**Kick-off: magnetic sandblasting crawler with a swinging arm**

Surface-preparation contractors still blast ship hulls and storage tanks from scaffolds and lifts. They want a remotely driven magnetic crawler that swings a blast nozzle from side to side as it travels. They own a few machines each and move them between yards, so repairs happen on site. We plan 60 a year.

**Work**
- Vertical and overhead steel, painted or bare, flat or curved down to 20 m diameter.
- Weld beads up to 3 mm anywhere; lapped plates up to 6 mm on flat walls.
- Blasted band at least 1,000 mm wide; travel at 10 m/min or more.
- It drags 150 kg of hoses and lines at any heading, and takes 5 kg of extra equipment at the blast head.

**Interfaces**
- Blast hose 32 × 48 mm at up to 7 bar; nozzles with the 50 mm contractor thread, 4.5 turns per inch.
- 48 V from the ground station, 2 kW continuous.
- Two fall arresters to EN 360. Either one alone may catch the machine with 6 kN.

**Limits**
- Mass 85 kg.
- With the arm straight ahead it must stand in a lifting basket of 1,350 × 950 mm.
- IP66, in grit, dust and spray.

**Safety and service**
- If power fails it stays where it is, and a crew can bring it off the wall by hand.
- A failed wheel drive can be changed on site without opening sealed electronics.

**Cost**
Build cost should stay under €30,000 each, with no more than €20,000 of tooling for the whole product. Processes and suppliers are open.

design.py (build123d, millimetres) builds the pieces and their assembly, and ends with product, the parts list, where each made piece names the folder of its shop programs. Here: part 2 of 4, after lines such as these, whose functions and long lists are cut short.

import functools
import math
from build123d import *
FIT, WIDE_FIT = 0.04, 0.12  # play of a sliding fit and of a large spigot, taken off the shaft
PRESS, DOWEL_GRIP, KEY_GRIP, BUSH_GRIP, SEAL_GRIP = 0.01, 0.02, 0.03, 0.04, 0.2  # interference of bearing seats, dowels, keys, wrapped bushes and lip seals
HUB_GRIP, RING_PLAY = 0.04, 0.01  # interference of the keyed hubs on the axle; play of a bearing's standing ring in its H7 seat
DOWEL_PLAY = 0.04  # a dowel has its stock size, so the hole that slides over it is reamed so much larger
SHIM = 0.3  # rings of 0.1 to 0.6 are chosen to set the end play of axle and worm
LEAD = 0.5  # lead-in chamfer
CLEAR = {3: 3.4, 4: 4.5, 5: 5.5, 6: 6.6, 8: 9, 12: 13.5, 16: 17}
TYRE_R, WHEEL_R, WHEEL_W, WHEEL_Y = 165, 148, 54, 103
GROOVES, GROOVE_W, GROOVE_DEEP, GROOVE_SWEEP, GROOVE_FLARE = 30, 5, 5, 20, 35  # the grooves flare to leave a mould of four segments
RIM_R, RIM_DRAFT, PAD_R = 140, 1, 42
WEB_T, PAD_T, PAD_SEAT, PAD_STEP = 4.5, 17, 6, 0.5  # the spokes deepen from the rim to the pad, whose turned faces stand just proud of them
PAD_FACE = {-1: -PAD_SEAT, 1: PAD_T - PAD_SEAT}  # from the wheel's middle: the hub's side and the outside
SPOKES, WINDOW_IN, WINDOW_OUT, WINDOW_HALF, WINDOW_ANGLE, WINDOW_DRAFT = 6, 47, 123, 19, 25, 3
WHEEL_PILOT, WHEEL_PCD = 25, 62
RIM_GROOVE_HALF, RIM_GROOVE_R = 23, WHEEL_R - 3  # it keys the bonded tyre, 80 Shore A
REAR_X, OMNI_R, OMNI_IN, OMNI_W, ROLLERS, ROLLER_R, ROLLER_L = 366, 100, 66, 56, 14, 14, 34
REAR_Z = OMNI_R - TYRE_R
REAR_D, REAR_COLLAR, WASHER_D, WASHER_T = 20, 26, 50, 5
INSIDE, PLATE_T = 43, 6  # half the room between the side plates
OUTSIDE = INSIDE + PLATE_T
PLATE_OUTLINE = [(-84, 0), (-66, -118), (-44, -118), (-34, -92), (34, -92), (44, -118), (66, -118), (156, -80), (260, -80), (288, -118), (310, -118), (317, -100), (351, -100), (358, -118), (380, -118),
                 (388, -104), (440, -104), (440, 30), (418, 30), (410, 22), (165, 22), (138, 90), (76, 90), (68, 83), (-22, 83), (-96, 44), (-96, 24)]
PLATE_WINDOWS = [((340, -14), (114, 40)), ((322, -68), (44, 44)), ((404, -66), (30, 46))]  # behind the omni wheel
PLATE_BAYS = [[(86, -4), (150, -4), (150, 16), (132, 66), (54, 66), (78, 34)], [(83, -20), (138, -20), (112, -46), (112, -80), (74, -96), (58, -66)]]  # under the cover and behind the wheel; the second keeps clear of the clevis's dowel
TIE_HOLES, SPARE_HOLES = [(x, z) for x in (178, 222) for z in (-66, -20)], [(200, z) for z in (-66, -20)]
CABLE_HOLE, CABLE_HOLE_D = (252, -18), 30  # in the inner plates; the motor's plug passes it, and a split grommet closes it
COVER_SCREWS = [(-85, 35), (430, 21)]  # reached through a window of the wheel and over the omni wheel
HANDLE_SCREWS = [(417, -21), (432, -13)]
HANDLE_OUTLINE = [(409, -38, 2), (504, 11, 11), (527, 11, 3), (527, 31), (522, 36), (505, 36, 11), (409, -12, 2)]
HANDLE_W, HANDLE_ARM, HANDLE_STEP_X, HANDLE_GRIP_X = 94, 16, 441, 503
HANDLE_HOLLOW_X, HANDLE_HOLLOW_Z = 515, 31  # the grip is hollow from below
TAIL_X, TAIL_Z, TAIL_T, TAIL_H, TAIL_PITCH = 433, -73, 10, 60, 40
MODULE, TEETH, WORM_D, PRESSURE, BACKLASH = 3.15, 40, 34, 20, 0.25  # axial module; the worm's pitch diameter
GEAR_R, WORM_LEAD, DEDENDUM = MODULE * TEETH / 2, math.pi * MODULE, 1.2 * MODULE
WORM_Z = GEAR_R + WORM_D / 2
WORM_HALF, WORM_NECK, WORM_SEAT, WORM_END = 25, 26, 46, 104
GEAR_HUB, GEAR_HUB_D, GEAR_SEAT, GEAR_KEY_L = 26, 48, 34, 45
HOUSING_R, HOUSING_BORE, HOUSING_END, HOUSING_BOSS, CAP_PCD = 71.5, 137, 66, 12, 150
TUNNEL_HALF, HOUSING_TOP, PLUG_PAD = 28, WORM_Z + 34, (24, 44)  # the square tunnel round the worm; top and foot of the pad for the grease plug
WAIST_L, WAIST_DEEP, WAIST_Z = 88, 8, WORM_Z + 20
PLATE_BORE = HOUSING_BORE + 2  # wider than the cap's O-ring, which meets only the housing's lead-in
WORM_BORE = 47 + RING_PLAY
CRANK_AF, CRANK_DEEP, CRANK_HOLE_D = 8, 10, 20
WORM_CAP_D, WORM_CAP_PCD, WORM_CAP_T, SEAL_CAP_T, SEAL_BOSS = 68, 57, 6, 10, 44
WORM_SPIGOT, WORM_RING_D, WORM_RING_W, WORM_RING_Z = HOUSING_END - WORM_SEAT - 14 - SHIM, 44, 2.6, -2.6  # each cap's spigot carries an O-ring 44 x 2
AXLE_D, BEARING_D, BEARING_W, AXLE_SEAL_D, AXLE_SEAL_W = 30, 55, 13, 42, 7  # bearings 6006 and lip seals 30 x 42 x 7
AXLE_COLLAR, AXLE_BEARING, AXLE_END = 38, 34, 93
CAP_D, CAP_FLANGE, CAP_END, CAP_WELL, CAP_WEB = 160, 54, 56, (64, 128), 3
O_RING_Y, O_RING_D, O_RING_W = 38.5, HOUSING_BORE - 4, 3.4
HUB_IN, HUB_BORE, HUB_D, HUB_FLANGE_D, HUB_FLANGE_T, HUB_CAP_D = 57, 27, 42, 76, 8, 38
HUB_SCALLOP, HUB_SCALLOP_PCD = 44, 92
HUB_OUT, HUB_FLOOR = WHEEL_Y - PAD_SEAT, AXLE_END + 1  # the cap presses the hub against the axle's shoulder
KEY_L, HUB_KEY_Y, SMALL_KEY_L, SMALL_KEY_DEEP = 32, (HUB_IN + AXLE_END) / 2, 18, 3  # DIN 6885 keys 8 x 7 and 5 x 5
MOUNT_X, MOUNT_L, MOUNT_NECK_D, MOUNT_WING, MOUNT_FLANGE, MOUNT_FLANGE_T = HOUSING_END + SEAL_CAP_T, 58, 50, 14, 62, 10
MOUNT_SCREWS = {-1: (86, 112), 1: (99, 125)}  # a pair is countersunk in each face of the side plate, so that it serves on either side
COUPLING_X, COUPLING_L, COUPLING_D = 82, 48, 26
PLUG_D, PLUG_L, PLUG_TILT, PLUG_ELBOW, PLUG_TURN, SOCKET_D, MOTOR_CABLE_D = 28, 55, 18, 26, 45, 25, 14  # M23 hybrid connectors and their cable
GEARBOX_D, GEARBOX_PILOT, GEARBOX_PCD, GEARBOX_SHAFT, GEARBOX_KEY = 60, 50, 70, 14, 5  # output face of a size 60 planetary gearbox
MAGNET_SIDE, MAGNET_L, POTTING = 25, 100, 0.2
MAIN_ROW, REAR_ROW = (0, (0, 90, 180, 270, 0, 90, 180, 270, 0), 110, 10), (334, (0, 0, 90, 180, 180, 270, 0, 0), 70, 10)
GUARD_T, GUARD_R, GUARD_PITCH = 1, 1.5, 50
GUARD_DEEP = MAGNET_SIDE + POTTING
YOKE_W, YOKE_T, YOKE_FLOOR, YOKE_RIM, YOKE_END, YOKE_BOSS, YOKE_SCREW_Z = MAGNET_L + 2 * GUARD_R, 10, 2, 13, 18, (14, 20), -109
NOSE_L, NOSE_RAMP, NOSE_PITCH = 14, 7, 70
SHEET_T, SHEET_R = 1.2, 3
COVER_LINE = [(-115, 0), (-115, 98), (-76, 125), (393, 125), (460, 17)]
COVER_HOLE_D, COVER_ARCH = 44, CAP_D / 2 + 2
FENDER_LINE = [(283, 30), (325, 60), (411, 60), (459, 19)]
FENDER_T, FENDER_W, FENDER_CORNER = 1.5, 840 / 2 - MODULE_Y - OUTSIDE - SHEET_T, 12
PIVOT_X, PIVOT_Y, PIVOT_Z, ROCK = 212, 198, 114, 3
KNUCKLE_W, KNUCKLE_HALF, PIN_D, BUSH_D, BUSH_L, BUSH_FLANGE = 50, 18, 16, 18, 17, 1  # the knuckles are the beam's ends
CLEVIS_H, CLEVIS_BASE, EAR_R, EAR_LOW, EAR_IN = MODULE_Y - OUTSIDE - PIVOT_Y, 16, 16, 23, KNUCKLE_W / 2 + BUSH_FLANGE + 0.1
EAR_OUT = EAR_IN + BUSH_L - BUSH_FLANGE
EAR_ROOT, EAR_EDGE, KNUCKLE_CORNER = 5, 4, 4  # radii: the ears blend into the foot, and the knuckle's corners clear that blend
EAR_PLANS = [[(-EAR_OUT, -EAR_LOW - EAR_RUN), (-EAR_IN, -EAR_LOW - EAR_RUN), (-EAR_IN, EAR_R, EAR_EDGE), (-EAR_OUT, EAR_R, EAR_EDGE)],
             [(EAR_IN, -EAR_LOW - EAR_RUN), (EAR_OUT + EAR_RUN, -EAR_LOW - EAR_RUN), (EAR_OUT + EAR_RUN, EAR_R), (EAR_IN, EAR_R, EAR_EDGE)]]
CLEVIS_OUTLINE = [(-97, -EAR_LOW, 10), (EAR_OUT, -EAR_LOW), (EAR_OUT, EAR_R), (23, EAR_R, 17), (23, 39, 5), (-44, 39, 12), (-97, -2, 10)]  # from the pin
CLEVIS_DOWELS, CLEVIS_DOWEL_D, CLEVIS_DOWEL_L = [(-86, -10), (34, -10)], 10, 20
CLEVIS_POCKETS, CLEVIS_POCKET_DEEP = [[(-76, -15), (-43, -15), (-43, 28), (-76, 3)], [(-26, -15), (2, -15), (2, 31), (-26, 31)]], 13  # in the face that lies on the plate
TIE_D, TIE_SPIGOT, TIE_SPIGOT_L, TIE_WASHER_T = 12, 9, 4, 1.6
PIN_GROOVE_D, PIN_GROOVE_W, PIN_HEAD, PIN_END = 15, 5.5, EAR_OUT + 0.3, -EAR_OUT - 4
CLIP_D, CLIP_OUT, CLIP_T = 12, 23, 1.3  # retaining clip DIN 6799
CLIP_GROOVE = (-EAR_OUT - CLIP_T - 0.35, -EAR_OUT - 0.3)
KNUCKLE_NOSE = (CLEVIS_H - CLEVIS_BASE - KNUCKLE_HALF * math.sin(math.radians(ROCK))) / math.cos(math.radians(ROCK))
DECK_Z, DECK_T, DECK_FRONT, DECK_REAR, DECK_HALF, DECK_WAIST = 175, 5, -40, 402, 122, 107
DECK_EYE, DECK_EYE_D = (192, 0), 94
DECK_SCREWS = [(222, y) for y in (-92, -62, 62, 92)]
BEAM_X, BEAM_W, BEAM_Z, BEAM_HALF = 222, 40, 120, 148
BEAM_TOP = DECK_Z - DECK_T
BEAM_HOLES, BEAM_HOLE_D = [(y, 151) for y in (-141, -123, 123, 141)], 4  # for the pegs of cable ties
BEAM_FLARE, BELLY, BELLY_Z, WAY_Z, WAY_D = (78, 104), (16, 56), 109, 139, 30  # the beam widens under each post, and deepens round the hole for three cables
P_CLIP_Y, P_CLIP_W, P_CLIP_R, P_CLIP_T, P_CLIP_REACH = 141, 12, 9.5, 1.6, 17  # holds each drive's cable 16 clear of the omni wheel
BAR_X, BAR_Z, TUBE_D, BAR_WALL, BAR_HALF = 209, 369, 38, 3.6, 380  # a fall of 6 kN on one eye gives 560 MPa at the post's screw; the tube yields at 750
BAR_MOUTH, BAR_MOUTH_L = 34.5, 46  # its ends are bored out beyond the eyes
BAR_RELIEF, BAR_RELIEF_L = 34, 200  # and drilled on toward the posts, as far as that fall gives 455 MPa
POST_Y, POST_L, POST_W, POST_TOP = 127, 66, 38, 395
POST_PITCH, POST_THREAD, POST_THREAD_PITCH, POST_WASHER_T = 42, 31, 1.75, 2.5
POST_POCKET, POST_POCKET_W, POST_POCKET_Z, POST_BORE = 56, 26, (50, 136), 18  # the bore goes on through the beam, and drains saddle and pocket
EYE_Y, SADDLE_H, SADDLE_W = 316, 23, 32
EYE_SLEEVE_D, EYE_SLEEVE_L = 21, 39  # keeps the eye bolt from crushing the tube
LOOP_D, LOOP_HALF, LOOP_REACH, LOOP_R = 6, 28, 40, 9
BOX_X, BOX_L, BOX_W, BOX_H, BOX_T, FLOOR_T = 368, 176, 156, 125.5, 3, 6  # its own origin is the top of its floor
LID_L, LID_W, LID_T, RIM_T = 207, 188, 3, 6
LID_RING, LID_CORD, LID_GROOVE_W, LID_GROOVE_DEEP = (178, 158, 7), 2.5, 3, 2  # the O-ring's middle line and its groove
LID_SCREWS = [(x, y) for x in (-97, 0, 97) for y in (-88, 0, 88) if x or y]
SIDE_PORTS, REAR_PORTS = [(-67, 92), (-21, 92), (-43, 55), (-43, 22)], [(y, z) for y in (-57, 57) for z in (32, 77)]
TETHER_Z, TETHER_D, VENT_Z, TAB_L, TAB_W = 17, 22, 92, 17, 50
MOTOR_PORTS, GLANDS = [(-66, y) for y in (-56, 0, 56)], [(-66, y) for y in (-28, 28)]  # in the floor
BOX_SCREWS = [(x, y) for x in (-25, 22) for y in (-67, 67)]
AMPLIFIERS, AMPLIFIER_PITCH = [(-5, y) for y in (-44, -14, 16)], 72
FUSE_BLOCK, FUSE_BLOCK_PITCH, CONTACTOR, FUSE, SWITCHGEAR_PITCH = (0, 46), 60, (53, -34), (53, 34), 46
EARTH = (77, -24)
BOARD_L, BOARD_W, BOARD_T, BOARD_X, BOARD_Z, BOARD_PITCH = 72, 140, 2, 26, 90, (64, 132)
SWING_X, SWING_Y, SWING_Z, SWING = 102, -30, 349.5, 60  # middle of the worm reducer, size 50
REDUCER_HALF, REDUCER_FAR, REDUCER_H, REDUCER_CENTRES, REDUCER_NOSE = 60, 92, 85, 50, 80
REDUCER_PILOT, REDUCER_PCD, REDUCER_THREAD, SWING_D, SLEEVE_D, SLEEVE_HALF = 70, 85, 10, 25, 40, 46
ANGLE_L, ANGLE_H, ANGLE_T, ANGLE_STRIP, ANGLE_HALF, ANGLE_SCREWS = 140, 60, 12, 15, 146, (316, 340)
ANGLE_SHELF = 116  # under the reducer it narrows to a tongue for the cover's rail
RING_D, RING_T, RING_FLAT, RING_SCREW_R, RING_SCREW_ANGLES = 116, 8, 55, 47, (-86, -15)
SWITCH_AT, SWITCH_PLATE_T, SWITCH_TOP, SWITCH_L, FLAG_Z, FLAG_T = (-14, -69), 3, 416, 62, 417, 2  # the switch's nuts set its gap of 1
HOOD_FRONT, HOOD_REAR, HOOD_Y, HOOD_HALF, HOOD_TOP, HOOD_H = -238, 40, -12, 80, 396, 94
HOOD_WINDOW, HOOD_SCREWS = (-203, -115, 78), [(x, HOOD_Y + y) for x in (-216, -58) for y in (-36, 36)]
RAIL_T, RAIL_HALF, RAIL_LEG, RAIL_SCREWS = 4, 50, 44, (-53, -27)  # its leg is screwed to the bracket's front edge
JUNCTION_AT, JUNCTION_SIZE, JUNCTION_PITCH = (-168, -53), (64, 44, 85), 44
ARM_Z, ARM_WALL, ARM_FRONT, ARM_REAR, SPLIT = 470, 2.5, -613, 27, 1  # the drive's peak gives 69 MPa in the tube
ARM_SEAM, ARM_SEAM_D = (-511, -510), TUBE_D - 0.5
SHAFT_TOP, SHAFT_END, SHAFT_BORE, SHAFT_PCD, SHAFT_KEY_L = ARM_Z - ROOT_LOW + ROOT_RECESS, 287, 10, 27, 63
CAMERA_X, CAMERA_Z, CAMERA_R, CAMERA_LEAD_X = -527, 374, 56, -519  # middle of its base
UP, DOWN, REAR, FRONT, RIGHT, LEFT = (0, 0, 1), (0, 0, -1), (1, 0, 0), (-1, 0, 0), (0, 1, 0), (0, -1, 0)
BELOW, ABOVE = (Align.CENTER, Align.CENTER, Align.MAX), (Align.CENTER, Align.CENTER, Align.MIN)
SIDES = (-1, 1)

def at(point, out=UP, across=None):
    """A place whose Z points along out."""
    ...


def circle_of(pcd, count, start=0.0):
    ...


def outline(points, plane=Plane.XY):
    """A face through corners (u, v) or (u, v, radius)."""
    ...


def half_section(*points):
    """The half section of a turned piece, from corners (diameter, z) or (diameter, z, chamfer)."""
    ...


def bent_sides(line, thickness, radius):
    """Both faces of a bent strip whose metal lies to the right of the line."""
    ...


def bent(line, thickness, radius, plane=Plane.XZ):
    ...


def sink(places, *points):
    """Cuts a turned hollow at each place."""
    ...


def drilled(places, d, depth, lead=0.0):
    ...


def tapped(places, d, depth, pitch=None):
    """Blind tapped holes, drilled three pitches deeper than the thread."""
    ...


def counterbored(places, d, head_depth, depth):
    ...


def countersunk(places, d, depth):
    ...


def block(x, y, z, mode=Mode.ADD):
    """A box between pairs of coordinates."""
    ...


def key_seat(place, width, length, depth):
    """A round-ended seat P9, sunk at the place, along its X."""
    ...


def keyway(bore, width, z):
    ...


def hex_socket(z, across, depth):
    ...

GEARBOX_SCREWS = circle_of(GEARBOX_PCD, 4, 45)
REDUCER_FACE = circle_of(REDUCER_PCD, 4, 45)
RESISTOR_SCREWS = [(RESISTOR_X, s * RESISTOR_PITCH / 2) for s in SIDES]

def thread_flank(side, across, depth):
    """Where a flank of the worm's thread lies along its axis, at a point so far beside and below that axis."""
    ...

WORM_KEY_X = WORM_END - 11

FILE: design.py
def make_worm():
    """Single start, right hand, on its own shaft."""
    root, out, seat = WORM_D / 2 - DEDENDUM, WORM_D / 2 + 1.5 * MODULE, WORM_SEAT + 14
    narrow, wide = [WORM_LEAD / 2 - thread_flank(1, 0, r) for r in (root, out)]
    turn = Solid.sweep(outline([(root, -narrow), (out, -wide), (out, wide), (root, narrow)], Plane.XZ), Edge.make_helix(WORM_LEAD, WORM_LEAD, root), is_frenet=True)
    side = [(WORM_D + 2 * MODULE, WORM_HALF - 5), (WORM_NECK, WORM_HALF), (WORM_NECK, WORM_SEAT), (20 + PRESS, WORM_SEAT)]
    with BuildPart() as worm:
        revolve(half_section((0, -seat), (20 + PRESS, -seat, LEAD), *[(d, -z) for d, z in side[::-1]], *side, (20 + PRESS, seat + 0.5), (20 - FIT, seat + 0.7), (20 - FIT, COUPLING_X - LEAD, LEAD),
                             (GEARBOX_SHAFT - FIT, COUPLING_X - LEAD), (GEARBOX_SHAFT - FIT, WORM_END, LEAD), (0, WORM_END)))
        for k in range(-3, 3):
            add(turn.moved(Pos(0, 0, k * WORM_LEAD)), mode=Mode.SUBTRACT, clean=False)
        key_seat(at((GEARBOX_SHAFT / 2, 0, WORM_KEY_X), REAR, UP), GEARBOX_KEY, SMALL_KEY_L, SMALL_KEY_DEEP)
        hex_socket(CRANK_DEEP - seat, CRANK_AF, CRANK_DEEP)
    return worm.part


# ================================================================ wheels
RIM_FACE = [(WHEEL_R, WHEEL_W / 2), (WHEEL_R, RIM_GROOVE_HALF), (RIM_GROOVE_R, RIM_GROOVE_HALF)]


def make_wheel():
    half, web = WHEEL_W / 2, WEB_T / 2
    tip = Vector(WINDOW_OUT, 0).rotate(Axis.Z, WINDOW_ANGLE)

    def side(pad):
        return [(WHEEL_PILOT / 2, pad - LEAD), (WHEEL_PILOT / 2 + LEAD, pad), (PAD_R, pad), (PAD_R + 2, pad - PAD_STEP), (RIM_R, web, 6), (RIM_R + RIM_DRAFT, half), *RIM_FACE]

    with BuildPart() as wheel:
        revolve(outline(side(PAD_FACE[1]) + [(p[0], -p[1], *p[2:]) for p in side(PAD_SEAT)[::-1]], Plane.XZ))
        with BuildSketch() as window:
            with BuildLine():
                Polyline((tip.X, -tip.Y), (WINDOW_IN, -WINDOW_HALF), (WINDOW_IN, WINDOW_HALF), (tip.X, tip.Y))
                ThreePointArc((tip.X, tip.Y), (WINDOW_OUT, 0), (tip.X, -tip.Y))
            make_face()
            fillet(window.vertices(), 12)
        flared = offset(window.sketch, PAD_T * math.tan(math.radians(WINDOW_DRAFT)), mode=Mode.PRIVATE)
        cutter = Solid.make_loft([Pos(0, 0, -PAD_T) * flared.wire(), window.sketch.wire(), Pos(0, 0, PAD_T) * flared.wire()], ruled=True)
        with PolarLocations(0, SPOKES, 180 / SPOKES):
            add(cutter, mode=Mode.SUBTRACT)
        countersunk([at((x, y, PAD_FACE[1])) for x, y in circle_of(WHEEL_PCD, 4)], 8, PAD_T)
    return wheel.part


def tread_groove():
    """One chevron groove, standing out along X; its walls flare so that the mould's segments draw."""
    def chevron(height):
        gap, reach = GROOVE_W / 2 + height * math.tan(math.radians(GROOVE_FLARE)), WHEEL_W / 2 + 1
        spine = [(-GROOVE_SWEEP / 2, -reach), (GROOVE_SWEEP / 2, 0), (-GROOVE_SWEEP / 2, reach)]
        x = TYRE_R - GROOVE_DEEP + height
        return Wire.make_polygon([(x, y + gap, z) for y, z in spine] + [(x, y - gap, z) for y, z in spine[::-1]])

    return Solid.make_loft([chevron(0), chevron(GROOVE_DEEP + 1)], ruled=True)


def make_tyre():
    half = WHEEL_W / 2
    with BuildPart() as tyre:
        revolve(half_section((2 * TYRE_R, -half, 2), (2 * TYRE_R, half, 2), *[(2 * r, z) for r, z in RIM_FACE], *[(2 * r, -z) for r, z in RIM_FACE[::-1]]))
        with PolarLocations(0, GROOVES):
            add(tread_groove(), mode=Mode.SUBTRACT)
    return tyre.part


def make_hub():
    """Its press fit alone carries 440 N m; the key is there besides."""
    flange = HUB_OUT - HUB_FLANGE_T
    with BuildPart() as hub:
        revolve(half_section((HUB_BORE, HUB_IN, LEAD), (HUB_D, HUB_IN, LEAD), (HUB_D, flange, 2), (HUB_FLANGE_D, flange, LEAD), (HUB_FLANGE_D, HUB_OUT, LEAD),
                             (HUB_CAP_D, HUB_OUT, LEAD), (HUB_CAP_D, HUB_FLOOR), (HUB_BORE, HUB_FLOOR)))
        keyway(HUB_BORE, 8, (HUB_IN, HUB_FLOOR))
        drilled([at((x, y, HUB_OUT)) for x, y in circle_of(HUB_SCALLOP_PCD, 4, 45)], HUB_SCALLOP, HUB_OUT - HUB_IN)
        drilled([at((x, y, HUB_OUT)) for x, y in circle_of(WHEEL_PCD, 4)], 8, HUB_FLANGE_T)
    return hub.part


def make_hub_cap():
    """Holds the hub on the axle and centres the wheel."""
    top = HUB_OUT + 7
    with BuildPart() as cap:
        revolve(half_section((0, HUB_FLOOR), (HUB_CAP_D - FIT, HUB_FLOOR, LEAD), (HUB_CAP_D - FIT, HUB_OUT), (WHEEL_PILOT - FIT, HUB_OUT), (WHEEL_PILOT - FIT, top, LEAD), (0, top)))
        countersunk([at((0, 0, top))], 8, top - HUB_FLOOR)
    return cap.part


def make_rear_axle():
    end = OMNI_IN + OMNI_W - 1
    with BuildPart() as axle:
        side = [(REAR_COLLAR, INSIDE), (REAR_D - FIT / 2, INSIDE), (REAR_D - FIT / 2, end, LEAD), (0, end)]
        revolve(half_section(*[(p[0], -p[1], *p[2:]) for p in side[::-1]], *side))
        tapped([at((0, 0, s * end), (0, 0, s)) for s in SIDES], 8, 20)
    return axle.part


def make_spacer(bore, outside, length):
    with BuildPart() as spacer:
        revolve(half_section((bore + 0.2, 0, 0.3), (outside, 0), (outside, length), (bore + 0.2, length, 0.3)))
    return spacer.part


def make_rear_spacer():
    return make_spacer(REAR_D, REAR_COLLAR, OMNI_IN - OUTSIDE)


def make_bearing_spacer():
    return make_spacer(REAR_D, REAR_COLLAR, OMNI_W - 24)


def make_end_washer():
    with BuildPart() as washer:
        revolve(half_section((0, 0), (REAR_COLLAR, 0), (REAR_COLLAR, 1), (WASHER_D, 1), (WASHER_D, WASHER_T + 1, LEAD), (0, WASHER_T + 1)))
        countersunk([at((0, 0, WASHER_T + 1))], 8, WASHER_T + 1)
    return washer.part


# ================================================================ worm drive
AXLE_SEAT, GEAR_SEAT_END = AXLE_BEARING + BEARING_W + 0.5, GEAR_HUB - 0.5


def make_axle():
    end = [(AXLE_D + PRESS, AXLE_SEAT), (AXLE_D - FIT, AXLE_SEAT + 0.2), (AXLE_D - FIT, HUB_IN, LEAD), (HUB_BORE + HUB_GRIP, HUB_IN), (HUB_BORE + HUB_GRIP, AXLE_END, LEAD), (0, AXLE_END)]
    middle = [(AXLE_D + PRESS, -AXLE_BEARING), (AXLE_COLLAR, -AXLE_BEARING), (AXLE_COLLAR, -GEAR_HUB), (GEAR_SEAT + HUB_GRIP, -GEAR_HUB), (GEAR_SEAT + HUB_GRIP, GEAR_SEAT_END, LEAD), (AXLE_D + PRESS, GEAR_SEAT_END)]
    with BuildPart() as axle:
        revolve(half_section(*[(p[0], -p[1], *p[2:]) for p in end[::-1]], *middle, *end))
        key_seat(at(((GEAR_SEAT + HUB_GRIP) / 2, 0, 0), REAR, UP), 10, GEAR_KEY_L, 5 + HUB_GRIP / 2)
        for s in SIDES:
            key_seat(at(((HUB_BORE + HUB_GRIP) / 2, 0, s * HUB_KEY_Y), REAR, UP), 8, KEY_L, 4 + HUB_GRIP / 2)
        tapped([at((0, 0, s * AXLE_END), (0, 0, s)) for s in SIDES], 8, 16)
    return axle.part


def make_gear_spacer():
    return make_spacer(AXLE_D, AXLE_COLLAR, AXLE_BEARING - GEAR_HUB)


CAP_SCREWS, WORM_CAP_SCREWS = circle_of(CAP_PCD, 6, 30), circle_of(WORM_CAP_PCD, 4, 45)


def make_worm_housing():
    roof = [(HOUSING_END, 0), (HOUSING_END, WORM_Z + TUNNEL_HALF), (PLUG_PAD[1] / 2, WORM_Z + TUNNEL_HALF, 11), (PLUG_PAD[0] / 2, HOUSING_TOP)]
    with BuildPart() as housing:
        with BuildSketch(Plane.XZ) as drum:
            Circle(HOUSING_R)
            with Locations(*CAP_SCREWS):
                Circle(HOUSING_BOSS / 2)
            fillet(drum.vertices().filter_by(lambda v: abs(math.hypot(v.X, v.Y) - HOUSING_R) < 0.01), 11)
        extrude(amount=INSIDE, both=True)
        with BuildSketch(Plane.XZ) as saddle:
            add(drum.sketch)
            add(outline(roof + [(-p[0], *p[1:]) for p in roof[::-1]]))
            fillet(saddle.vertices().filter_by(lambda v: abs(abs(v.X) - HOUSING_END) < 0.01 and 1 < v.Y < WORM_Z), 11)
        extrude(amount=TUNNEL_HALF, both=True)
        with BuildSketch(Plane.XZ.offset(TUNNEL_HALF), Plane.XZ.offset(WAIST_DEEP - TUNNEL_HALF)) as waist:
            with Locations((0, WAIST_Z)):
                RectangleRounded(WAIST_L, WORM_CAP_D, 11, align=(Align.CENTER, Align.MIN))
        extrude(waist.sketch, WAIST_DEEP, dir=RIGHT, mode=Mode.SUBTRACT)
        for s in SIDES:
            drilled([at((0, s * INSIDE, 0), (0, s, 0))], HOUSING_BORE, INSIDE, 1)
            drilled([at((s * HOUSING_R, 0, WORM_Z), (s, 0, 0))], WORM_CAP_D + 6, HOUSING_R - HOUSING_END)  # spot face for the cap
            drilled([at((s * HOUSING_END, 0, WORM_Z), (s, 0, 0))], WORM_BORE, HOUSING_END, LEAD)  # seats of the 7204 bearings
            tapped([at((x, s * INSIDE, z), (0, s, 0)) for x, z in CAP_SCREWS], 5, 11)
            tapped([at((s * HOUSING_END, y, WORM_Z + z), (s, 0, 0)) for y, z in WORM_CAP_SCREWS], 5, 13)
        drilled([at((0, 0, HOUSING_TOP))], 12, 14)  # grease plug, M12 x 1.5
    return housing.part


def make_bearing_cap():
    """It slides over the bearing's outer ring, so that shims can be tried."""
    spigot, step, seat, near, far = HOUSING_BORE - WIDE_FIT, PLATE_BORE - WIDE_FIT, AXLE_BEARING + BEARING_W + SHIM, O_RING_Y - O_RING_W / 2, O_RING_Y + O_RING_W / 2
    outside = [(spigot, AXLE_BEARING, LEAD), (spigot, near), (O_RING_D, near), (O_RING_D, far), (spigot, far), (spigot, INSIDE + 0.5), (step, INSIDE + 0.5, LEAD), (step, OUTSIDE), (CAP_D, OUTSIDE), (CAP_D, CAP_FLANGE, LEAD)]
    boss = [(BEARING_D + 5, CAP_FLANGE), (BEARING_D + 5, CAP_END, LEAD), (AXLE_SEAL_D, CAP_END, LEAD), (AXLE_SEAL_D, CAP_END - AXLE_SEAL_W), (BEARING_D - 7, CAP_END - AXLE_SEAL_W), (BEARING_D - 7, seat),
            (BEARING_D + RING_PLAY, seat), (BEARING_D + RING_PLAY, AXLE_BEARING, LEAD)]
    with BuildPart() as cap:
        revolve(half_section(*outside, *boss))
        revolve(half_section(*[(d, AXLE_BEARING) for d in CAP_WELL], *[(d, CAP_FLANGE - CAP_WEB) for d in CAP_WELL[::-1]]), mode=Mode.SUBTRACT)
        drilled([at((x, y, CAP_FLANGE)) for x, y in CAP_SCREWS], CLEAR[5], CAP_FLANGE - OUTSIDE)
    return cap.part


def worm_cap_spigot(bore):
    """Corners from the bore outward: it bears on the bearing's outer ring only."""
    d, low, high = 47 - FIT, WORM_RING_Z - WORM_RING_W / 2, WORM_RING_Z + WORM_RING_W / 2
    return [(bore, 1.5 - WORM_SPIGOT), (41, 1.5 - WORM_SPIGOT), (41, -WORM_SPIGOT), (d, -WORM_SPIGOT, LEAD), (d, low), (WORM_RING_D, low), (WORM_RING_D, high), (d, high), (d, 0)]


def make_worm_cap():
    with BuildPart() as cap:
        revolve(half_section(*worm_cap_spigot(0), (WORM_CAP_D, 0), (WORM_CAP_D, WORM_CAP_T, LEAD), (0, WORM_CAP_T)))
        drilled([at((x, y, WORM_CAP_T)) for x, y in WORM_CAP_SCREWS], CLEAR[5], WORM_CAP_T)
        drilled([at((0, 0, WORM_CAP_T))], 12, WORM_CAP_T + WORM_SPIGOT)  # crank plug, M12 x 1.5
    return cap.part


def make_seal_cap():
    top = SEAL_CAP_T + 3
    with BuildPart() as cap:
        revolve(half_section(*worm_cap_spigot(24), (WORM_CAP_D + 2, 0), (WORM_CAP_D + 2, SEAL_CAP_T), (SEAL_BOSS - FIT, SEAL_CAP_T), (SEAL_BOSS - FIT, top, LEAD),
                             (35, top, LEAD), (35, top - 7), (24, top - 7)))
        counterbored([at((x, y, SEAL_CAP_T)) for x, y in WORM_CAP_SCREWS], 5, 5.5, SEAL_CAP_T)
    return cap.part


def make_motor_mount():
    """A neck from the seal cap to the gearbox's flange, with a wing to each side plate."""
    with BuildPart() as mount:
        with BuildSketch() as neck:
            Circle(MOUNT_NECK_D / 2)
            Rectangle(2 * INSIDE, MOUNT_WING)
            fillet(neck.vertices().filter_by(lambda v: abs(v.Y) > 1 and abs(v.X) < INSIDE - 1), 7)
        extrude(amount=MOUNT_L)
        with BuildSketch(Plane.XY.offset(MOUNT_L)) as flange:
            RectangleRounded(MOUNT_FLANGE, MOUNT_FLANGE, 5)
            Rectangle(2 * INSIDE, MOUNT_WING)
            fillet(flange.vertices().filter_by(lambda v: abs(v.Y) < MOUNT_WING and abs(v.X) < INSIDE - 1), 7)
        extrude(amount=-MOUNT_FLANGE_T)
        drilled([at((0, 0, 0), DOWN)], SEAL_BOSS, MOUNT_L, LEAD)
        drilled([at((0, 0, MOUNT_L))], GEARBOX_PILOT, 3.5, LEAD)
        drilled([at((x, y, MOUNT_L)) for x, y in GEARBOX_SCREWS], CLEAR[5], MOUNT_FLANGE_T)
        tapped([at((s * INSIDE, 0, x - MOUNT_X), (s, 0, 0)) for s in SIDES for x in MOUNT_SCREWS[s]], 6, 12)
    return mount.part


def make_coupling():
    with BuildPart() as sleeve:
        revolve(half_section((GEARBOX_SHAFT, 0, LEAD), (COUPLING_D, 0, LEAD), (COUPLING_D, COUPLING_L, LEAD), (GEARBOX_SHAFT, COUPLING_L, LEAD)))
        keyway(GEARBOX_SHAFT, GEARBOX_KEY, (0, COUPLING_L))
        drilled([at((-COUPLING_D / 2, 0, COUPLING_L - 12), FRONT)], 6, 10)
    return sleeve.part


# ================================================================ module frame
PIVOT_SPOT = Vector(PIVOT_X, PIVOT_Z - TYRE_R)  # on the side plate
CLEVIS_SCREWS = [(x - PIVOT_SPOT.X, z - PIVOT_SPOT.Y) for x, z in TIE_HOLES]
DOWEL_SLOT, DOWEL_HOLE = [PIVOT_SPOT + Vector(p) for p in CLEVIS_DOWELS]
DOWEL_SEAT, DOWEL_SLOT_L = CLEVIS_DOWEL_D + DOWEL_PLAY, 2  # the slot lies along the line of both dowels, so that their distance is free
YOKE_SCREWS = [(x + s * pitch / 2, YOKE_SCREW_Z) for x, _, pitch, _ in (MAIN_ROW, REAR_ROW) for s in SIDES]
TAIL_SCREWS = [(TAIL_X, TAIL_Z + s * TAIL_PITCH / 2) for s in SIDES]


def make_side_plate():
    with BuildPart() as plate:
        with BuildSketch():
            add(outline([(*p, 6) for p in PLATE_OUTLINE]))
            for d, places in ((PLATE_BORE, [(0, 0)]), (REAR_D, [(REAR_X, REAR_Z)]), (CLEAR[5], CAP_SCREWS + TAIL_SCREWS), (CLEAR[6], YOKE_SCREWS + HANDLE_SCREWS + TIE_HOLES + SPARE_HOLES), (5, COVER_SCREWS)):
                with Locations(*places):
                    Circle(d / 2, mode=Mode.SUBTRACT)
            for middle, size in PLATE_WINDOWS:
                with Locations(middle):
                    RectangleRounded(*size, 12, mode=Mode.SUBTRACT)
            add([outline([(*p, 8) for p in bay]) for bay in PLATE_BAYS], mode=Mode.SUBTRACT)
        extrude(amount=PLATE_T)
        countersunk([at((x, WORM_Z, PLATE_T * (s < 0)), (0, 0, -s)) for s in SIDES for x in MOUNT_SCREWS[s]], 6, PLATE_T)
    return plate.part

def make_inner_plate():
    """A side plate that also takes the tie posts, the clevis's dowels and the motor's cable."""
    with BuildPart() as plate:
        add(make_side_plate())
        drilled([at((x, z, PLATE_T)) for x, z in TIE_HOLES], TIE_SPIGOT, PLATE_T)
        with BuildSketch():
            with Locations(DOWEL_SLOT):
                SlotCenterToCenter(DOWEL_SLOT_L, DOWEL_SEAT)
            with Locations(DOWEL_HOLE):
                Circle(DOWEL_SEAT / 2)
        extrude(amount=PLATE_T, mode=Mode.SUBTRACT)
        drilled([at((*CABLE_HOLE, PLATE_T))], CABLE_HOLE_D, PLATE_T)
    return plate.part


def make_tie_post():
    """Its spigot is pressed into the inner plate. Screws through four of them draw the clevis against both plates."""
    end, spigot = -INSIDE - TIE_SPIGOT_L, TIE_SPIGOT + BUSH_GRIP
    with BuildPart() as post:
        revolve(half_section((CLEAR[6], end), (spigot, end, 0.3), (spigot, -INSIDE), (TIE_D, -INSIDE), (TIE_D, INSIDE, LEAD), (CLEAR[6], INSIDE)))
    return post.part


def yoke_length(row):
    return len(row[1]) * MAGNET_SIDE + 2 * POTTING


def yoke_z(row):
    """The height of its underside."""
    return row[3] + GUARD_T + GUARD_DEEP - TYRE_R


def guard_screws(row, y):
    count = (len(row[1]) + 1) // 2
    return [at(((k - (count - 1) / 2) * GUARD_PITCH, t * y, YOKE_T / 2), (0, t, 0)) for t in SIDES for k in range(count)]


def make_yoke(row):
    """With its guard it makes a tunnel. A press pushes the blocks in from one end, wet with epoxy: held on four sides, none can jump or turn."""
    length, pitch, screw = yoke_length(row), row[2], YOKE_SCREW_Z - yoke_z(row)
    bay = (length - pitch - YOKE_BOSS[0]) / 2 - YOKE_END
    with BuildPart() as yoke:
        Box(length, YOKE_W, YOKE_T, align=ABOVE)
        with GridLocations(pitch, 2 * INSIDE - YOKE_BOSS[1], 2, 2):
            Box(*YOKE_BOSS, screw + YOKE_BOSS[0] / 2, align=ABOVE)
        with BuildSketch(Plane.XY.offset(YOKE_T)):
            RectangleRounded(length - 2 * YOKE_RIM, 2 * (INSIDE - YOKE_BOSS[1]), 7)
            RectangleRounded(pitch - YOKE_BOSS[0], YOKE_W - 2 * YOKE_RIM, 7)
            with GridLocations(pitch + YOKE_BOSS[0] + bay, 0, 2, 1):
                RectangleRounded(bay, YOKE_W - 2 * YOKE_RIM, 7)
        extrude(amount=YOKE_FLOOR - YOKE_T, mode=Mode.SUBTRACT)
        tapped([at((s * pitch / 2, t * INSIDE, screw), (0, t, 0)) for s in SIDES for t in SIDES], 6, 12)
        tapped(guard_screws(row, YOKE_W / 2), 4, 8.5)
        tapped([at((s * length / 2, t * NOSE_PITCH / 2, YOKE_T / 2), (s, 0, 0)) for s in SIDES for t in SIDES], 5, 13)
    return yoke.part


def make_guard(row):
    half = YOKE_W / 2
    with BuildPart() as guard:
        extrude(bent([(-half, YOKE_T), (-half, -GUARD_DEEP), (half, -GUARD_DEEP), (half, YOKE_T)], GUARD_T, GUARD_R, Plane.YZ), yoke_length(row) / 2, both=True)
        drilled(guard_screws(row, half + GUARD_T), CLEAR[4], GUARD_T)
    return guard.part


NOSE_HALF, NOSE_LOW = YOKE_W / 2 + GUARD_T, -GUARD_DEEP - GUARD_T
NOSE_OUTLINE = [(0, NOSE_LOW), (2, NOSE_LOW), (NOSE_L, NOSE_LOW + NOSE_RAMP), (NOSE_L, YOKE_T), (0, YOKE_T)]


def make_magnet_nose():
    """Shuts an end of the tunnel, and rides up on what stands higher than the guard."""
    with BuildPart() as nose:
        extrude(outline(NOSE_OUTLINE, Plane.XZ), NOSE_HALF, both=True)
        drilled([at((NOSE_L, t * NOSE_PITCH / 2, YOKE_T / 2), REAR) for t in SIDES], CLEAR[5], NOSE_L)
    return nose.part


def make_main_yoke():
    return make_yoke(MAIN_ROW)


def make_rear_yoke():
    return make_yoke(REAR_ROW)


def make_main_guard():
    return make_guard(MAIN_ROW)


def make_rear_guard():
    return make_guard(REAR_ROW)


def make_tail_plate():
    with BuildPart() as plate:
        with BuildSketch():
            Rectangle(2 * INSIDE, TAIL_H)
            with Locations((0, -13), (0, 13)):
                SlotOverall(48, 14, mode=Mode.SUBTRACT)
        extrude(amount=TAIL_T / 2, both=True)
        tapped([at((s * INSIDE, t * TAIL_PITCH / 2, 0), (s, 0, 0)) for s in SIDES for t in SIDES], 5, 12)
    return plate.part


def make_handle():
    inner = HANDLE_W / 2 - HANDLE_ARM
    with BuildPart() as handle:
        extrude(outline(HANDLE_OUTLINE, Plane.XZ), HANDLE_W / 2, both=True)
        extrude(outline([(400, -inner), (HANDLE_GRIP_X, -inner, 11), (HANDLE_GRIP_X, inner, 11), (400, inner)]), 50, both=True, mode=Mode.SUBTRACT)
        with BuildSketch(Plane.XY.offset(HANDLE_HOLLOW_Z)):
            with Locations((HANDLE_HOLLOW_X, 0)):
                RectangleRounded(16, HANDLE_W - 14, 7)
        extrude(amount=-HANDLE_HOLLOW_Z, mode=Mode.SUBTRACT)
        for s in SIDES:
            block((400, HANDLE_STEP_X), (s * INSIDE, s * HANDLE_W), (-50, 50), Mode.SUBTRACT)
            drilled([at((x, s * INSIDE, z), (0, s, 0)) for x, z in HANDLE_SCREWS], 6, INSIDE - inner)
    return handle.part


def make_cover_top():
    with BuildPart() as top:
        extrude(bent(COVER_LINE, SHEET_T, SHEET_R), OUTSIDE + SHEET_T, both=True)
        drilled([at((0, 0, COVER_LINE[2][1]))], COVER_HOLE_D, SHEET_T)
        drilled([at((COVER_LINE[0][0], 0, WORM_Z), FRONT)], CRANK_HOLE_D, SHEET_T)
    return top.part


def make_cover_side():
    under = bent_sides(COVER_LINE, SHEET_T, SHEET_R)[1]
    with BuildPart() as side:
        with BuildSketch():
            add(outline([*under, (442, 0)]))
            Circle(COVER_ARCH, mode=Mode.SUBTRACT)
            with Locations(*COVER_SCREWS):
                Circle(CLEAR[5] / 2, mode=Mode.SUBTRACT)
        extrude(amount=SHEET_T)
    return side.part


def make_fender(hand):
    with BuildPart() as fender:
        extrude(bent(FENDER_LINE, FENDER_T, SHEET_R), FENDER_W, dir=(0, hand, 0))
        fillet(fender.edges().sort_by_distance((FENDER_LINE[-1][0] - 0.5, hand * FENDER_W, FENDER_LINE[-1][1] - 0.5)).filter_by(lambda e: e.length < 2)[0], FENDER_CORNER)
    return fender.part


def make_left_fender():
    return make_fender(-1)


def make_right_fender():
    return make_fender(1)


def make_clevis(hand):
    """Its origin is on the pin, which lies along X; its foot lies on the inner side plate."""
    floor, back, outward = hand * (CLEVIS_H - CLEVIS_BASE), hand * CLEVIS_H, (0, hand, 0)
    span, root = 3 * EAR_OUT, floor - hand * (EAR_ROOT + 1)
    side = [(back, -EAR_LOW), (back, span), (root, span), (root, EAR_R), (-hand * EAR_R, EAR_R, 14), (-hand * EAR_R, -EAR_LOW, EAR_LOW)]
    with BuildPart() as clevis:
        block((-span, span), (floor, back), (-span, span))
        for plan in EAR_PLANS:
            extrude(outline(plan, Plane.XZ), CLEVIS_H, both=True)
        foot = clevis.faces().sort_by_distance((0, floor, 0))[0]
        fillet([edge for wire in foot.inner_wires() for edge in wire.edges()], EAR_ROOT)
        extrude(outline(CLEVIS_OUTLINE, Plane.XZ), CLEVIS_H, both=True, mode=Mode.INTERSECT)
        extrude(outline(side, Plane.YZ), span, both=True, mode=Mode.INTERSECT)
        for s in SIDES:
            drilled([at((s * EAR_IN, 0, 0), (-s, 0, 0))], BUSH_D, EAR_OUT - EAR_IN, LEAD)
        for pocket in CLEVIS_POCKETS:
            extrude(outline([(*p, 7) for p in pocket], Plane.XZ.offset(-back)), CLEVIS_POCKET_DEEP, dir=(0, -hand, 0), mode=Mode.SUBTRACT)
        tapped([at((x, back, z), outward) for x, z in CLEVIS_SCREWS], 6, CLEVIS_BASE)
        drilled([at((x, back, z), outward) for x, z in CLEVIS_DOWELS], CLEVIS_DOWEL_D - DOWEL_GRIP, CLEVIS_BASE + 1)
    return clevis.part


def make_left_clevis():
    return make_clevis(-1)


def make_right_clevis():
    return make_clevis(1)


def make_pivot_pin():
    """Its head and a circlip keep it in; the set screw's tip stands in the wide groove and keeps it from turning in the knuckle."""
    d, half = PIN_D - FIT, PIN_GROOVE_W / 2
    grooves = [corner for floor, (a, b) in ((CLIP_D, CLIP_GROOVE), (PIN_GROOVE_D, (-half, half))) for corner in ((d, a), (floor, a), (floor, b), (d, b))]
    with BuildPart() as pin:
        revolve(half_section((0, PIN_END), (d, PIN_END, LEAD), *grooves, (d, PIN_HEAD), (22, PIN_HEAD), (22, PIN_HEAD + 3, LEAD), (0, PIN_HEAD + 3)))
    return pin.part


# ================================================================ centre frame
POST_SCREWS = [(BAR_X + s * POST_PITCH / 2, t * POST_Y) for t in SIDES for s in SIDES]


def make_centre_plate():
    front, rear = BAR_X - POST_L / 2 - 1, BAR_X + POST_L / 2 + 1
    side = [(DECK_FRONT, DECK_HALF, 8), (front, DECK_HALF, 2), (front, DECK_WAIST, 1), (rear, DECK_WAIST), (DECK_REAR, DECK_WAIST, 4)]
    with BuildPart() as plate:
        with BuildSketch():
            add(outline(side + [(p[0], -p[1], *p[2:]) for p in side[::-1]]))
            with Locations(DECK_EYE):
                Circle(DECK_EYE_D / 2, mode=Mode.SUBTRACT)
            with Locations((BOX_X + GLANDS[0][0], 0)):
                SlotOverall(150, 36, rotation=90, mode=Mode.SUBTRACT)
            with Locations((362, 0)):
                RectangleRounded(60, 116, 10, mode=Mode.SUBTRACT)
            with Locations((36, 44)):
                RectangleRounded(128, 100, 10, mode=Mode.SUBTRACT)  # under the swing gearbox, where it lets the resistor's heat out
            for s in SIDES:
                with Locations((138, s * 67)):
                    RectangleRounded(32, 30, 4, mode=Mode.SUBTRACT)
                with Locations((246, s * 46)):
                    Circle(12, mode=Mode.SUBTRACT)
                with Locations((260, s * 96), (273, s * 74), (163, s * 67), (163, s * 89)):
                    Circle(CLEAR[6] / 2, mode=Mode.SUBTRACT)
            with Locations(*[(BOX_X + x, y) for x, y in BOX_SCREWS]):
                Circle(CLEAR[6] / 2, mode=Mode.SUBTRACT)
            with Locations(*RESISTOR_SCREWS):
                Circle(2, mode=Mode.SUBTRACT)
        extrude(amount=-DECK_T)
        countersunk([at((x, y, 0)) for x, y in DECK_SCREWS], 6, DECK_T)
    return plate.part


P_CLIP_AT = (BEAM_X + BEAM_W / 2, TYRE_R + CABLE_HOLE[1] - P_CLIP_REACH)  # its screw


def make_beam():
    """Solid from knuckle to knuckle, since a fall on one eye twists it; the corners of their square noses stop the rocking. It shares the robot's origin."""
    front, rear, nose = BAR_X - POST_L / 2, BEAM_X + BEAM_W / 2, PIVOT_Y + KNUCKLE_NOSE
    low, high, near, far = PIVOT_Z - KNUCKLE_HALF, PIVOT_Z + KNUCKLE_HALF, PIVOT_X - KNUCKLE_W / 2, PIVOT_X + KNUCKLE_W / 2
    plan = [(rear, BEAM_HALF, 10), (far, BEAM_HALF + 12, 11), (far, nose, KNUCKLE_CORNER), (near, nose, KNUCKLE_CORNER), (near, BEAM_HALF + 14, 11), (front, BEAM_HALF, 3), (front, BEAM_FLARE[1], 6), (rear - BEAM_W, BEAM_FLARE[0], 30)]
    face = [(BELLY[0], BELLY_Z, 30), (BELLY[1], BEAM_Z, 60), (BEAM_HALF, BEAM_Z, 15), (PIVOT_Y - 14, low, 15), (nose, low), (nose, high), (PIVOT_Y - 18, high, 15), (BEAM_HALF, BEAM_TOP - 12, 11), (BEAM_HALF, BEAM_TOP)]
    with BuildPart() as beam:
        extrude(outline(plan + [(p[0], -p[1], *p[2:]) for p in plan[::-1]], Plane.XY.offset(low)), BEAM_TOP - low)
        extrude(outline(face + [(-p[0], *p[1:]) for p in face[::-1]], Plane.YZ.offset(front)), POST_L, dir=REAR, mode=Mode.INTERSECT)
        drilled([at((rear, 0, WAY_Z), REAR)], WAY_D, BEAM_W, 1)
        drilled([at((far, s * PIVOT_Y, PIVOT_Z), REAR) for s in SIDES], PIN_D, KNUCKLE_W, LEAD)
        drilled([at((PIVOT_X, s * PIVOT_Y, high)) for s in SIDES], 6, KNUCKLE_HALF)
        drilled([at((x, y, BEAM_TOP)) for x, y in POST_SCREWS], CLEAR[12], BEAM_TOP - BEAM_Z)
        drilled([at((BAR_X, s * POST_Y, BEAM_TOP)) for s in SIDES], POST_BORE, BEAM_TOP - BEAM_Z)
        tapped([at((x, y, BEAM_TOP)) for x, y in DECK_SCREWS], 6, 13)
        drilled([at((rear, y, z), REAR) for y, z in BEAM_HOLES], BEAM_HOLE_D, BEAM_HOLE_D)
        tapped([at((rear, s * P_CLIP_Y, P_CLIP_AT[1]), REAR) for s in SIDES], 5, 10)
    return beam.part


def make_post():
    half, bar = POST_L / 2, BAR_Z - BEAM_TOP
    with BuildPart() as post:
        with BuildSketch(Plane.XZ):
            Rectangle(POST_L, POST_TOP - BEAM_TOP, align=(Align.CENTER, Align.MIN))
            with Locations((0, bar + 30)):
                SlotCenterToCenter(60, TUBE_D, rotation=90, mode=Mode.SUBTRACT)
        extrude(amount=POST_W / 2, both=True)
        with BuildSketch(Plane.YZ.offset(-half)):
            with Locations((0, POST_POCKET_Z[0])):
                RectangleRounded(POST_POCKET_W, POST_POCKET_Z[1] - POST_POCKET_Z[0], 9, align=(Align.CENTER, Align.MIN))
        extrude(amount=POST_POCKET, mode=Mode.SUBTRACT)
        drilled([at((0, 0, 0), DOWN)], POST_BORE, bar)
        counterbored([at((half, 0, bar), REAR)], 8, 8, half)
        drilled([at((-half, 0, bar), FRONT)], 8, half)
        tapped([at((-half, 0, z - BEAM_TOP), FRONT) for z in ANGLE_SCREWS], 8, 16)
        tapped([at((x - BAR_X, 0, 0), DOWN) for x, _ in POST_SCREWS[:2]], 12, POST_THREAD, POST_THREAD_PITCH)
    return post.part


def make_crossbar():
    with BuildPart() as bar:
        with BuildSketch(Plane.XZ):
            Circle(TUBE_D / 2)
        extrude(amount=BAR_HALF, both=True)
        chamfer(bar.edges().filter_by(GeomType.CIRCLE).filter_by(lambda e: abs(e.arc_center.Y) > 1), LEAD)
        drilled([at((0, s * BAR_HALF, 0), (0, s, 0)) for s in SIDES], TUBE_D - 2 * BAR_WALL, BAR_HALF)
        drilled([at((0, s * BAR_HALF, 0), (0, s, 0)) for s in SIDES], BAR_RELIEF, BAR_RELIEF_L)
        drilled([at((0, s * BAR_HALF, 0), (0, s, 0)) for s in SIDES], BAR_MOUTH, BAR_MOUTH_L, LEAD)
        drilled([at((0, s * EYE_Y, TUBE_D / 2)) for s in SIDES], EYE_SLEEVE_D, TUBE_D)
        drilled([at((TUBE_D / 2, s * POST_Y, 0), REAR) for s in SIDES], CLEAR[8], TUBE_D)
        drilled([at((TUBE_D / 2, s * LOOP_HALF, 0), REAR) for s in SIDES], LOOP_D + 0.2, TUBE_D)
    return bar.part


def make_loop():
    with BuildPart() as loop:
        with BuildLine():
            FilletPolyline((LOOP_REACH, -LOOP_HALF), (-LOOP_REACH, -LOOP_HALF), (-LOOP_REACH, LOOP_HALF), (LOOP_REACH, LOOP_HALF), radius=LOOP_R)
        with BuildSketch(Plane.YZ.offset(LOOP_REACH)):
            with Locations((-LOOP_HALF, 0)):
                Circle(LOOP_D / 2)
        sweep()
    return loop.part


def make_saddle():
    with BuildPart() as saddle:
        block((-SADDLE_W / 2, SADDLE_W / 2), (-SADDLE_W / 2, SADDLE_W / 2), (12, SADDLE_H))
        drilled([at((0, SADDLE_W, 0), RIGHT)], TUBE_D, 2 * SADDLE_W)
        drilled([at((0, 0, SADDLE_H))], CLEAR[16], SADDLE_H)
        drilled([at((0, 0, 0), DOWN)], EYE_SLEEVE_D, EYE_SLEEVE_L / 2)
    return saddle.part


def make_eye_sleeve():
    return make_spacer(16.3, EYE_SLEEVE_D - 0.2, EYE_SLEEVE_L)


# ================================================================ control box
FOOT_PLACES = {"amplifier": [(x + s * AMPLIFIER_PITCH / 2, y) for x, y in AMPLIFIERS for s in SIDES],
               "fuse block": [(FUSE_BLOCK[0] + s * FUSE_BLOCK_PITCH / 2, FUSE_BLOCK[1]) for s in SIDES],
               "switchgear": [(x, y + s * SWITCHGEAR_PITCH / 2) for x, y in (CONTACTOR, FUSE) for s in SIDES]}
UNIT_SCREWS = [p for places in FOOT_PLACES.values() for p in places]
BOARD_SCREWS = [(s * BOARD_PITCH[0] / 2, t * BOARD_PITCH[1] / 2) for s in SIDES for t in SIDES]


def make_box_floor():
    side = [(-BOX_L / 2, BOX_W / 2, 2 * BOX_T), (BOX_L / 2, BOX_W / 2, 2 * BOX_T), (BOX_L / 2, TAB_W / 2, 2), (BOX_L / 2 + TAB_L, TAB_W / 2, 2)]
    with BuildPart() as floor:
        extrude(outline(side + [(x, -y, r) for x, y, r in side[::-1]]), -FLOOR_T)
        for d, places in ((SOCKET_D, MOTOR_PORTS), (16, GLANDS), (6, BOX_SCREWS), (4, [*UNIT_SCREWS, EARTH]), (3, [(BOARD_X + x, y) for x, y in BOARD_SCREWS]), (CLEAR[6], [(BOX_L / 2 + 9, s * 17) for s in SIDES])):
            drilled([at((x, y, 0)) for x, y in places], d, FLOOR_T)
    return floor.part


def make_box_half(end):
    """One end wall with half of each side wall."""
    line = [(0, end * BOX_W / 2), (end * BOX_L / 2, end * BOX_W / 2), (end * BOX_L / 2, -end * BOX_W / 2), (0, -end * BOX_W / 2)]
    with BuildPart() as wall:
        extrude(bent(line, BOX_T, BOX_T, Plane.XY), BOX_H)
        if end < 0:
            drilled([at((x, s * BOX_W / 2, z), (0, s, 0)) for x, z in SIDE_PORTS for s in SIDES], 16, BOX_T)
        else:
            drilled([at((BOX_L / 2, y, z), REAR) for y, z in [*REAR_PORTS, (0, VENT_Z)]], 12, BOX_T)
            drilled([at((BOX_L / 2, 0, TETHER_Z), REAR)], TETHER_D, BOX_T)
    return wall.part


def make_box_front():
    return make_box_half(-1)


def make_box_rear():
    return make_box_half(1)


def make_box_rim():
    with BuildPart() as rim:
        with BuildSketch():
            RectangleRounded(LID_L, LID_W, 5)
            RectangleRounded(BOX_L - 2 * BOX_T, BOX_W - 2 * BOX_T, BOX_T, mode=Mode.SUBTRACT)
        extrude(amount=RIM_T)
        with BuildSketch(Plane.XY.offset(RIM_T)):
            for s, mode in ((1, Mode.ADD), (-1, Mode.SUBTRACT)):
                RectangleRounded(LID_RING[0] + s * LID_GROOVE_W, LID_RING[1] + s * LID_GROOVE_W, LID_RING[2] + s * LID_GROOVE_W / 2, mode=mode)
        extrude(amount=-LID_GROOVE_DEEP, mode=Mode.SUBTRACT)
        drilled([at((x, y, RIM_T)) for x, y in LID_SCREWS], 4, RIM_T)
    return rim.part


def make_lid():
    with BuildPart() as lid:
        with BuildSketch():
            RectangleRounded(LID_L, LID_W, 5)
        extrude(amount=LID_T)
        countersunk([at((x, y, LID_T)) for x, y in LID_SCREWS], 4, LID_T)
    return lid.part


def make_controller_board():
    with BuildPart() as board:
        with BuildSketch():
            Rectangle(BOARD_L, BOARD_W)
            with Locations(*BOARD_SCREWS):
                Circle(1.6, mode=Mode.SUBTRACT)
        extrude(amount=BOARD_T)
    return board.part


# ================================================================ swing drive
ANGLE_X, ANGLE_Z = BAR_X - POST_L / 2, SWING_Z - REDUCER_H / 2 - ANGLE_T  # its outer corner
ANGLE_OUTLINE = [(0, 0), (0, ANGLE_H), (-ANGLE_T, ANGLE_H), (-ANGLE_T, ANGLE_T), (-ANGLE_L, ANGLE_T), (-ANGLE_L, 0)]
RING_Z = SWING_Z + REDUCER_H / 2
RING_SCREW_PLACES = [circle_of(2 * RING_SCREW_R, 1, a)[0] for a in RING_SCREW_ANGLES]


def make_swing_bracket():
    x, strip = SWING_X - ANGLE_X, -ANGLE_STRIP
    with BuildPart() as bracket:
        extrude(outline(ANGLE_OUTLINE, Plane.XZ), ANGLE_HALF, both=True)
        for s in SIDES:
            edge, beyond = SWING_Y + s * 54, s * (ANGLE_HALF + 1)
            tongue = sum(RAIL_SCREWS) / 2 + s * RAIL_LEG / 2
            extrude(outline([(strip, edge, 12), (strip, beyond), (-ANGLE_L - 1, beyond), (-ANGLE_L - 1, tongue), (-ANGLE_SHELF, tongue, 11), (-ANGLE_SHELF, edge, 6)]), ANGLE_T, mode=Mode.SUBTRACT)
        drilled([at((x, SWING_Y, ANGLE_T))], REDUCER_PILOT, ANGLE_T, LEAD)
        drilled([at((x + u, SWING_Y + v, ANGLE_T)) for u, v in REDUCER_FACE], CLEAR[8], ANGLE_T)
        drilled([at((0, s * POST_Y, z - ANGLE_Z), REAR) for s in SIDES for z in ANGLE_SCREWS], CLEAR[8], ANGLE_T)
        tapped([at((-ANGLE_L, y, ANGLE_T / 2), FRONT) for y in RAIL_SCREWS], 6, 14)
    return bracket.part


def make_flange_ring():
    with BuildPart() as ring:
        Cylinder(RING_D / 2, RING_T, align=ABOVE)
        block((RING_FLAT, RING_D), (-RING_D, RING_D), (0, RING_T), Mode.SUBTRACT)
        drilled([at((0, 0, RING_T))], REDUCER_PILOT, RING_T)
        drilled([at((x, y, RING_T)) for x, y in REDUCER_FACE], CLEAR[8], RING_T)
        drilled([at((x, y, RING_T)) for x, y in RING_SCREW_PLACES], 6, RING_T)
    return ring.part


def make_switch_bracket():
    with BuildPart() as bracket:
        with BuildSketch() as shape:
            with BuildLine(mode=Mode.PRIVATE) as arc:
                CenterArc((0, 0), RING_SCREW_R, RING_SCREW_ANGLES[0], RING_SCREW_ANGLES[1] - RING_SCREW_ANGLES[0])
            SlotArc(arc.edge(), 20)
            reach = Vector(SWITCH_AT) - Vector(RING_SCREW_PLACES[0])
            with Locations(Vector(SWITCH_AT) - reach / 2):
                SlotCenterToCenter(reach.length, 21, rotation=math.degrees(math.atan2(reach.Y, reach.X)))
            for d, places in ((CLEAR[6], RING_SCREW_PLACES), (12.5, [SWITCH_AT]), (16.5, [REDUCER_FACE[3]])):
                with Locations(*places):
                    Circle(d / 2, mode=Mode.SUBTRACT)
        extrude(shape.sketch, SWITCH_PLATE_T, dir=UP)
    return bracket.part


SHAFT_SCREWS, SHAFT_DOWELS = circle_of(SHAFT_PCD, 4, 45), circle_of(SHAFT_PCD, 2)
SHAFT_NUT_Z = SWING_Z - SLEEVE_HALF


def make_swing_shaft():
    """Hollow for the camera's cable; its foot is threaded M20 x 1.5."""
    shoulder, step = SWING_Z + SLEEVE_HALF, SHAFT_NUT_Z + 1
    with BuildPart() as shaft:
        revolve(half_section((SHAFT_BORE, SHAFT_END), (20, SHAFT_END, 1.2), (20, step - 3.5), (17.6, step - 3.5), (17.6, step), (SWING_D - FIT, step, LEAD), (SWING_D - FIT, shoulder),
                             (SLEEVE_D - FIT, shoulder), (SLEEVE_D - FIT, SHAFT_TOP, LEAD), (SHAFT_BORE, SHAFT_TOP, LEAD)))
        key_seat(at((SWING_D / 2, 0, SWING_Z), REAR, UP), 8, SHAFT_KEY_L, 4)
        tapped([at((x, y, SHAFT_TOP)) for x, y in SHAFT_SCREWS], 6, 12)
        drilled([at((x, y, SHAFT_TOP)) for x, y in SHAFT_DOWELS], 6 - DOWEL_GRIP, 12)
    return shaft.part


RAIL_TOP = HOOD_TOP - SHEET_T
JUNCTION_SCREWS = [(JUNCTION_AT[0] + s * JUNCTION_PITCH / 2, JUNCTION_AT[1]) for s in SIDES]


def make_cover_rail():
    face, near = ANGLE_X - ANGLE_L, HOOD_Y - RAIL_HALF
    with BuildPart() as rail:
        extrude(bent([(face - 30, RAIL_TOP), (face, RAIL_TOP), (face, ANGLE_Z - 2)], RAIL_T, RAIL_T + 1, Plane.XZ.offset(-near)), RAIL_LEG, dir=RIGHT)
        extrude(outline([(face - 28, near), (face - 28, near + RAIL_LEG), (-35, near + 2 * RAIL_HALF, 10), (HOOD_FRONT + 10, near + 2 * RAIL_HALF, 6), (HOOD_FRONT + 10, near, 6)], Plane.XY.offset(RAIL_TOP)), -RAIL_T)
        with BuildSketch(Plane.XY.offset(RAIL_TOP)):
            with Locations((-137, HOOD_Y + 3)):
                RectangleRounded(140, 64, 10)
        extrude(amount=-RAIL_T, mode=Mode.SUBTRACT)
        drilled([at((face, y, ANGLE_Z + ANGLE_T / 2), REAR) for y in RAIL_SCREWS], CLEAR[6], RAIL_T)
        drilled([at((x, y, RAIL_TOP)) for x, y in HOOD_SCREWS], 4, RAIL_T)
        countersunk([at((x, y, RAIL_TOP)) for x, y in JUNCTION_SCREWS], 4, RAIL_T)
    return rail.part


def make_swing_cover():
    near, far, low, bend = HOOD_Y - HOOD_HALF, HOOD_Y + HOOD_HALF, HOOD_TOP - HOOD_H, SHEET_T + SHEET_R
    with BuildPart() as cover:
        extrude(bent([(near, low), (near, HOOD_TOP), (far, HOOD_TOP), (far, low)], SHEET_T, SHEET_R, Plane.YZ.offset(HOOD_REAR)), HOOD_REAR - HOOD_FRONT - bend - SHEET_T, dir=FRONT)
        extrude(bent([(HOOD_FRONT, low), (HOOD_FRONT, HOOD_TOP), (HOOD_FRONT + 20, HOOD_TOP)], SHEET_T, SHEET_R, Plane.XZ.offset(-HOOD_Y)), HOOD_HALF - bend - SHEET_T, both=True)
        for y in (near, far - SHEET_T):
            block((HOOD_FRONT, HOOD_FRONT + 10), (y, y + SHEET_T), (low, HOOD_TOP - bend - 2))
        block((HOOD_FRONT, HOOD_FRONT + SHEET_T), (near + SHEET_T + 0.4, far - SHEET_T - 0.4), (low, HOOD_TOP - bend - 2))
        start, end, height = HOOD_WINDOW
        extrude(outline([(start, low), (end, low), (end, low + height, 3), (start, low + height, 3)], Plane.XZ.offset(-near)), SHEET_T, dir=RIGHT, mode=Mode.SUBTRACT)
        drilled([at((x, y, HOOD_TOP)) for x, y in HOOD_SCREWS], CLEAR[4], SHEET_T)
    return cover.part


# ================================================================ arm: the origin of these pieces is on the tube's axis
def make_arm_tube():
    with BuildPart() as tube:
        with BuildSketch(Plane.YZ.offset(ARM_FRONT)):
            Circle(TUBE_D / 2)
            Circle(TUBE_D / 2 - ARM_WALL, mode=Mode.SUBTRACT)
        extrude(amount=ARM_REAR - ARM_FRONT)
        drilled([at((x, 0, -TUBE_D / 2), DOWN) for x in (0, CAMERA_LEAD_X)], SHAFT_BORE, 6)  # for the camera's cable
        sink([at((0, 0, 0), REAR)], *[(ARM_SEAM_D, x) for x in ARM_SEAM], *[(TUBE_D + 2, x) for x in ARM_SEAM[::-1]])
    return tube.part


def clamp_half(start, length, corners):
    """Half of a split clamp on the tube, from the corners of its right side."""
    with BuildSketch(Plane.YZ.offset(start)) as half:
        add(outline(corners + [(-y, z) for y, z in corners[::-1]]))
        Circle(TUBE_D / 2, mode=Mode.SUBTRACT)
    extrude(half.sketch, length, dir=REAR)
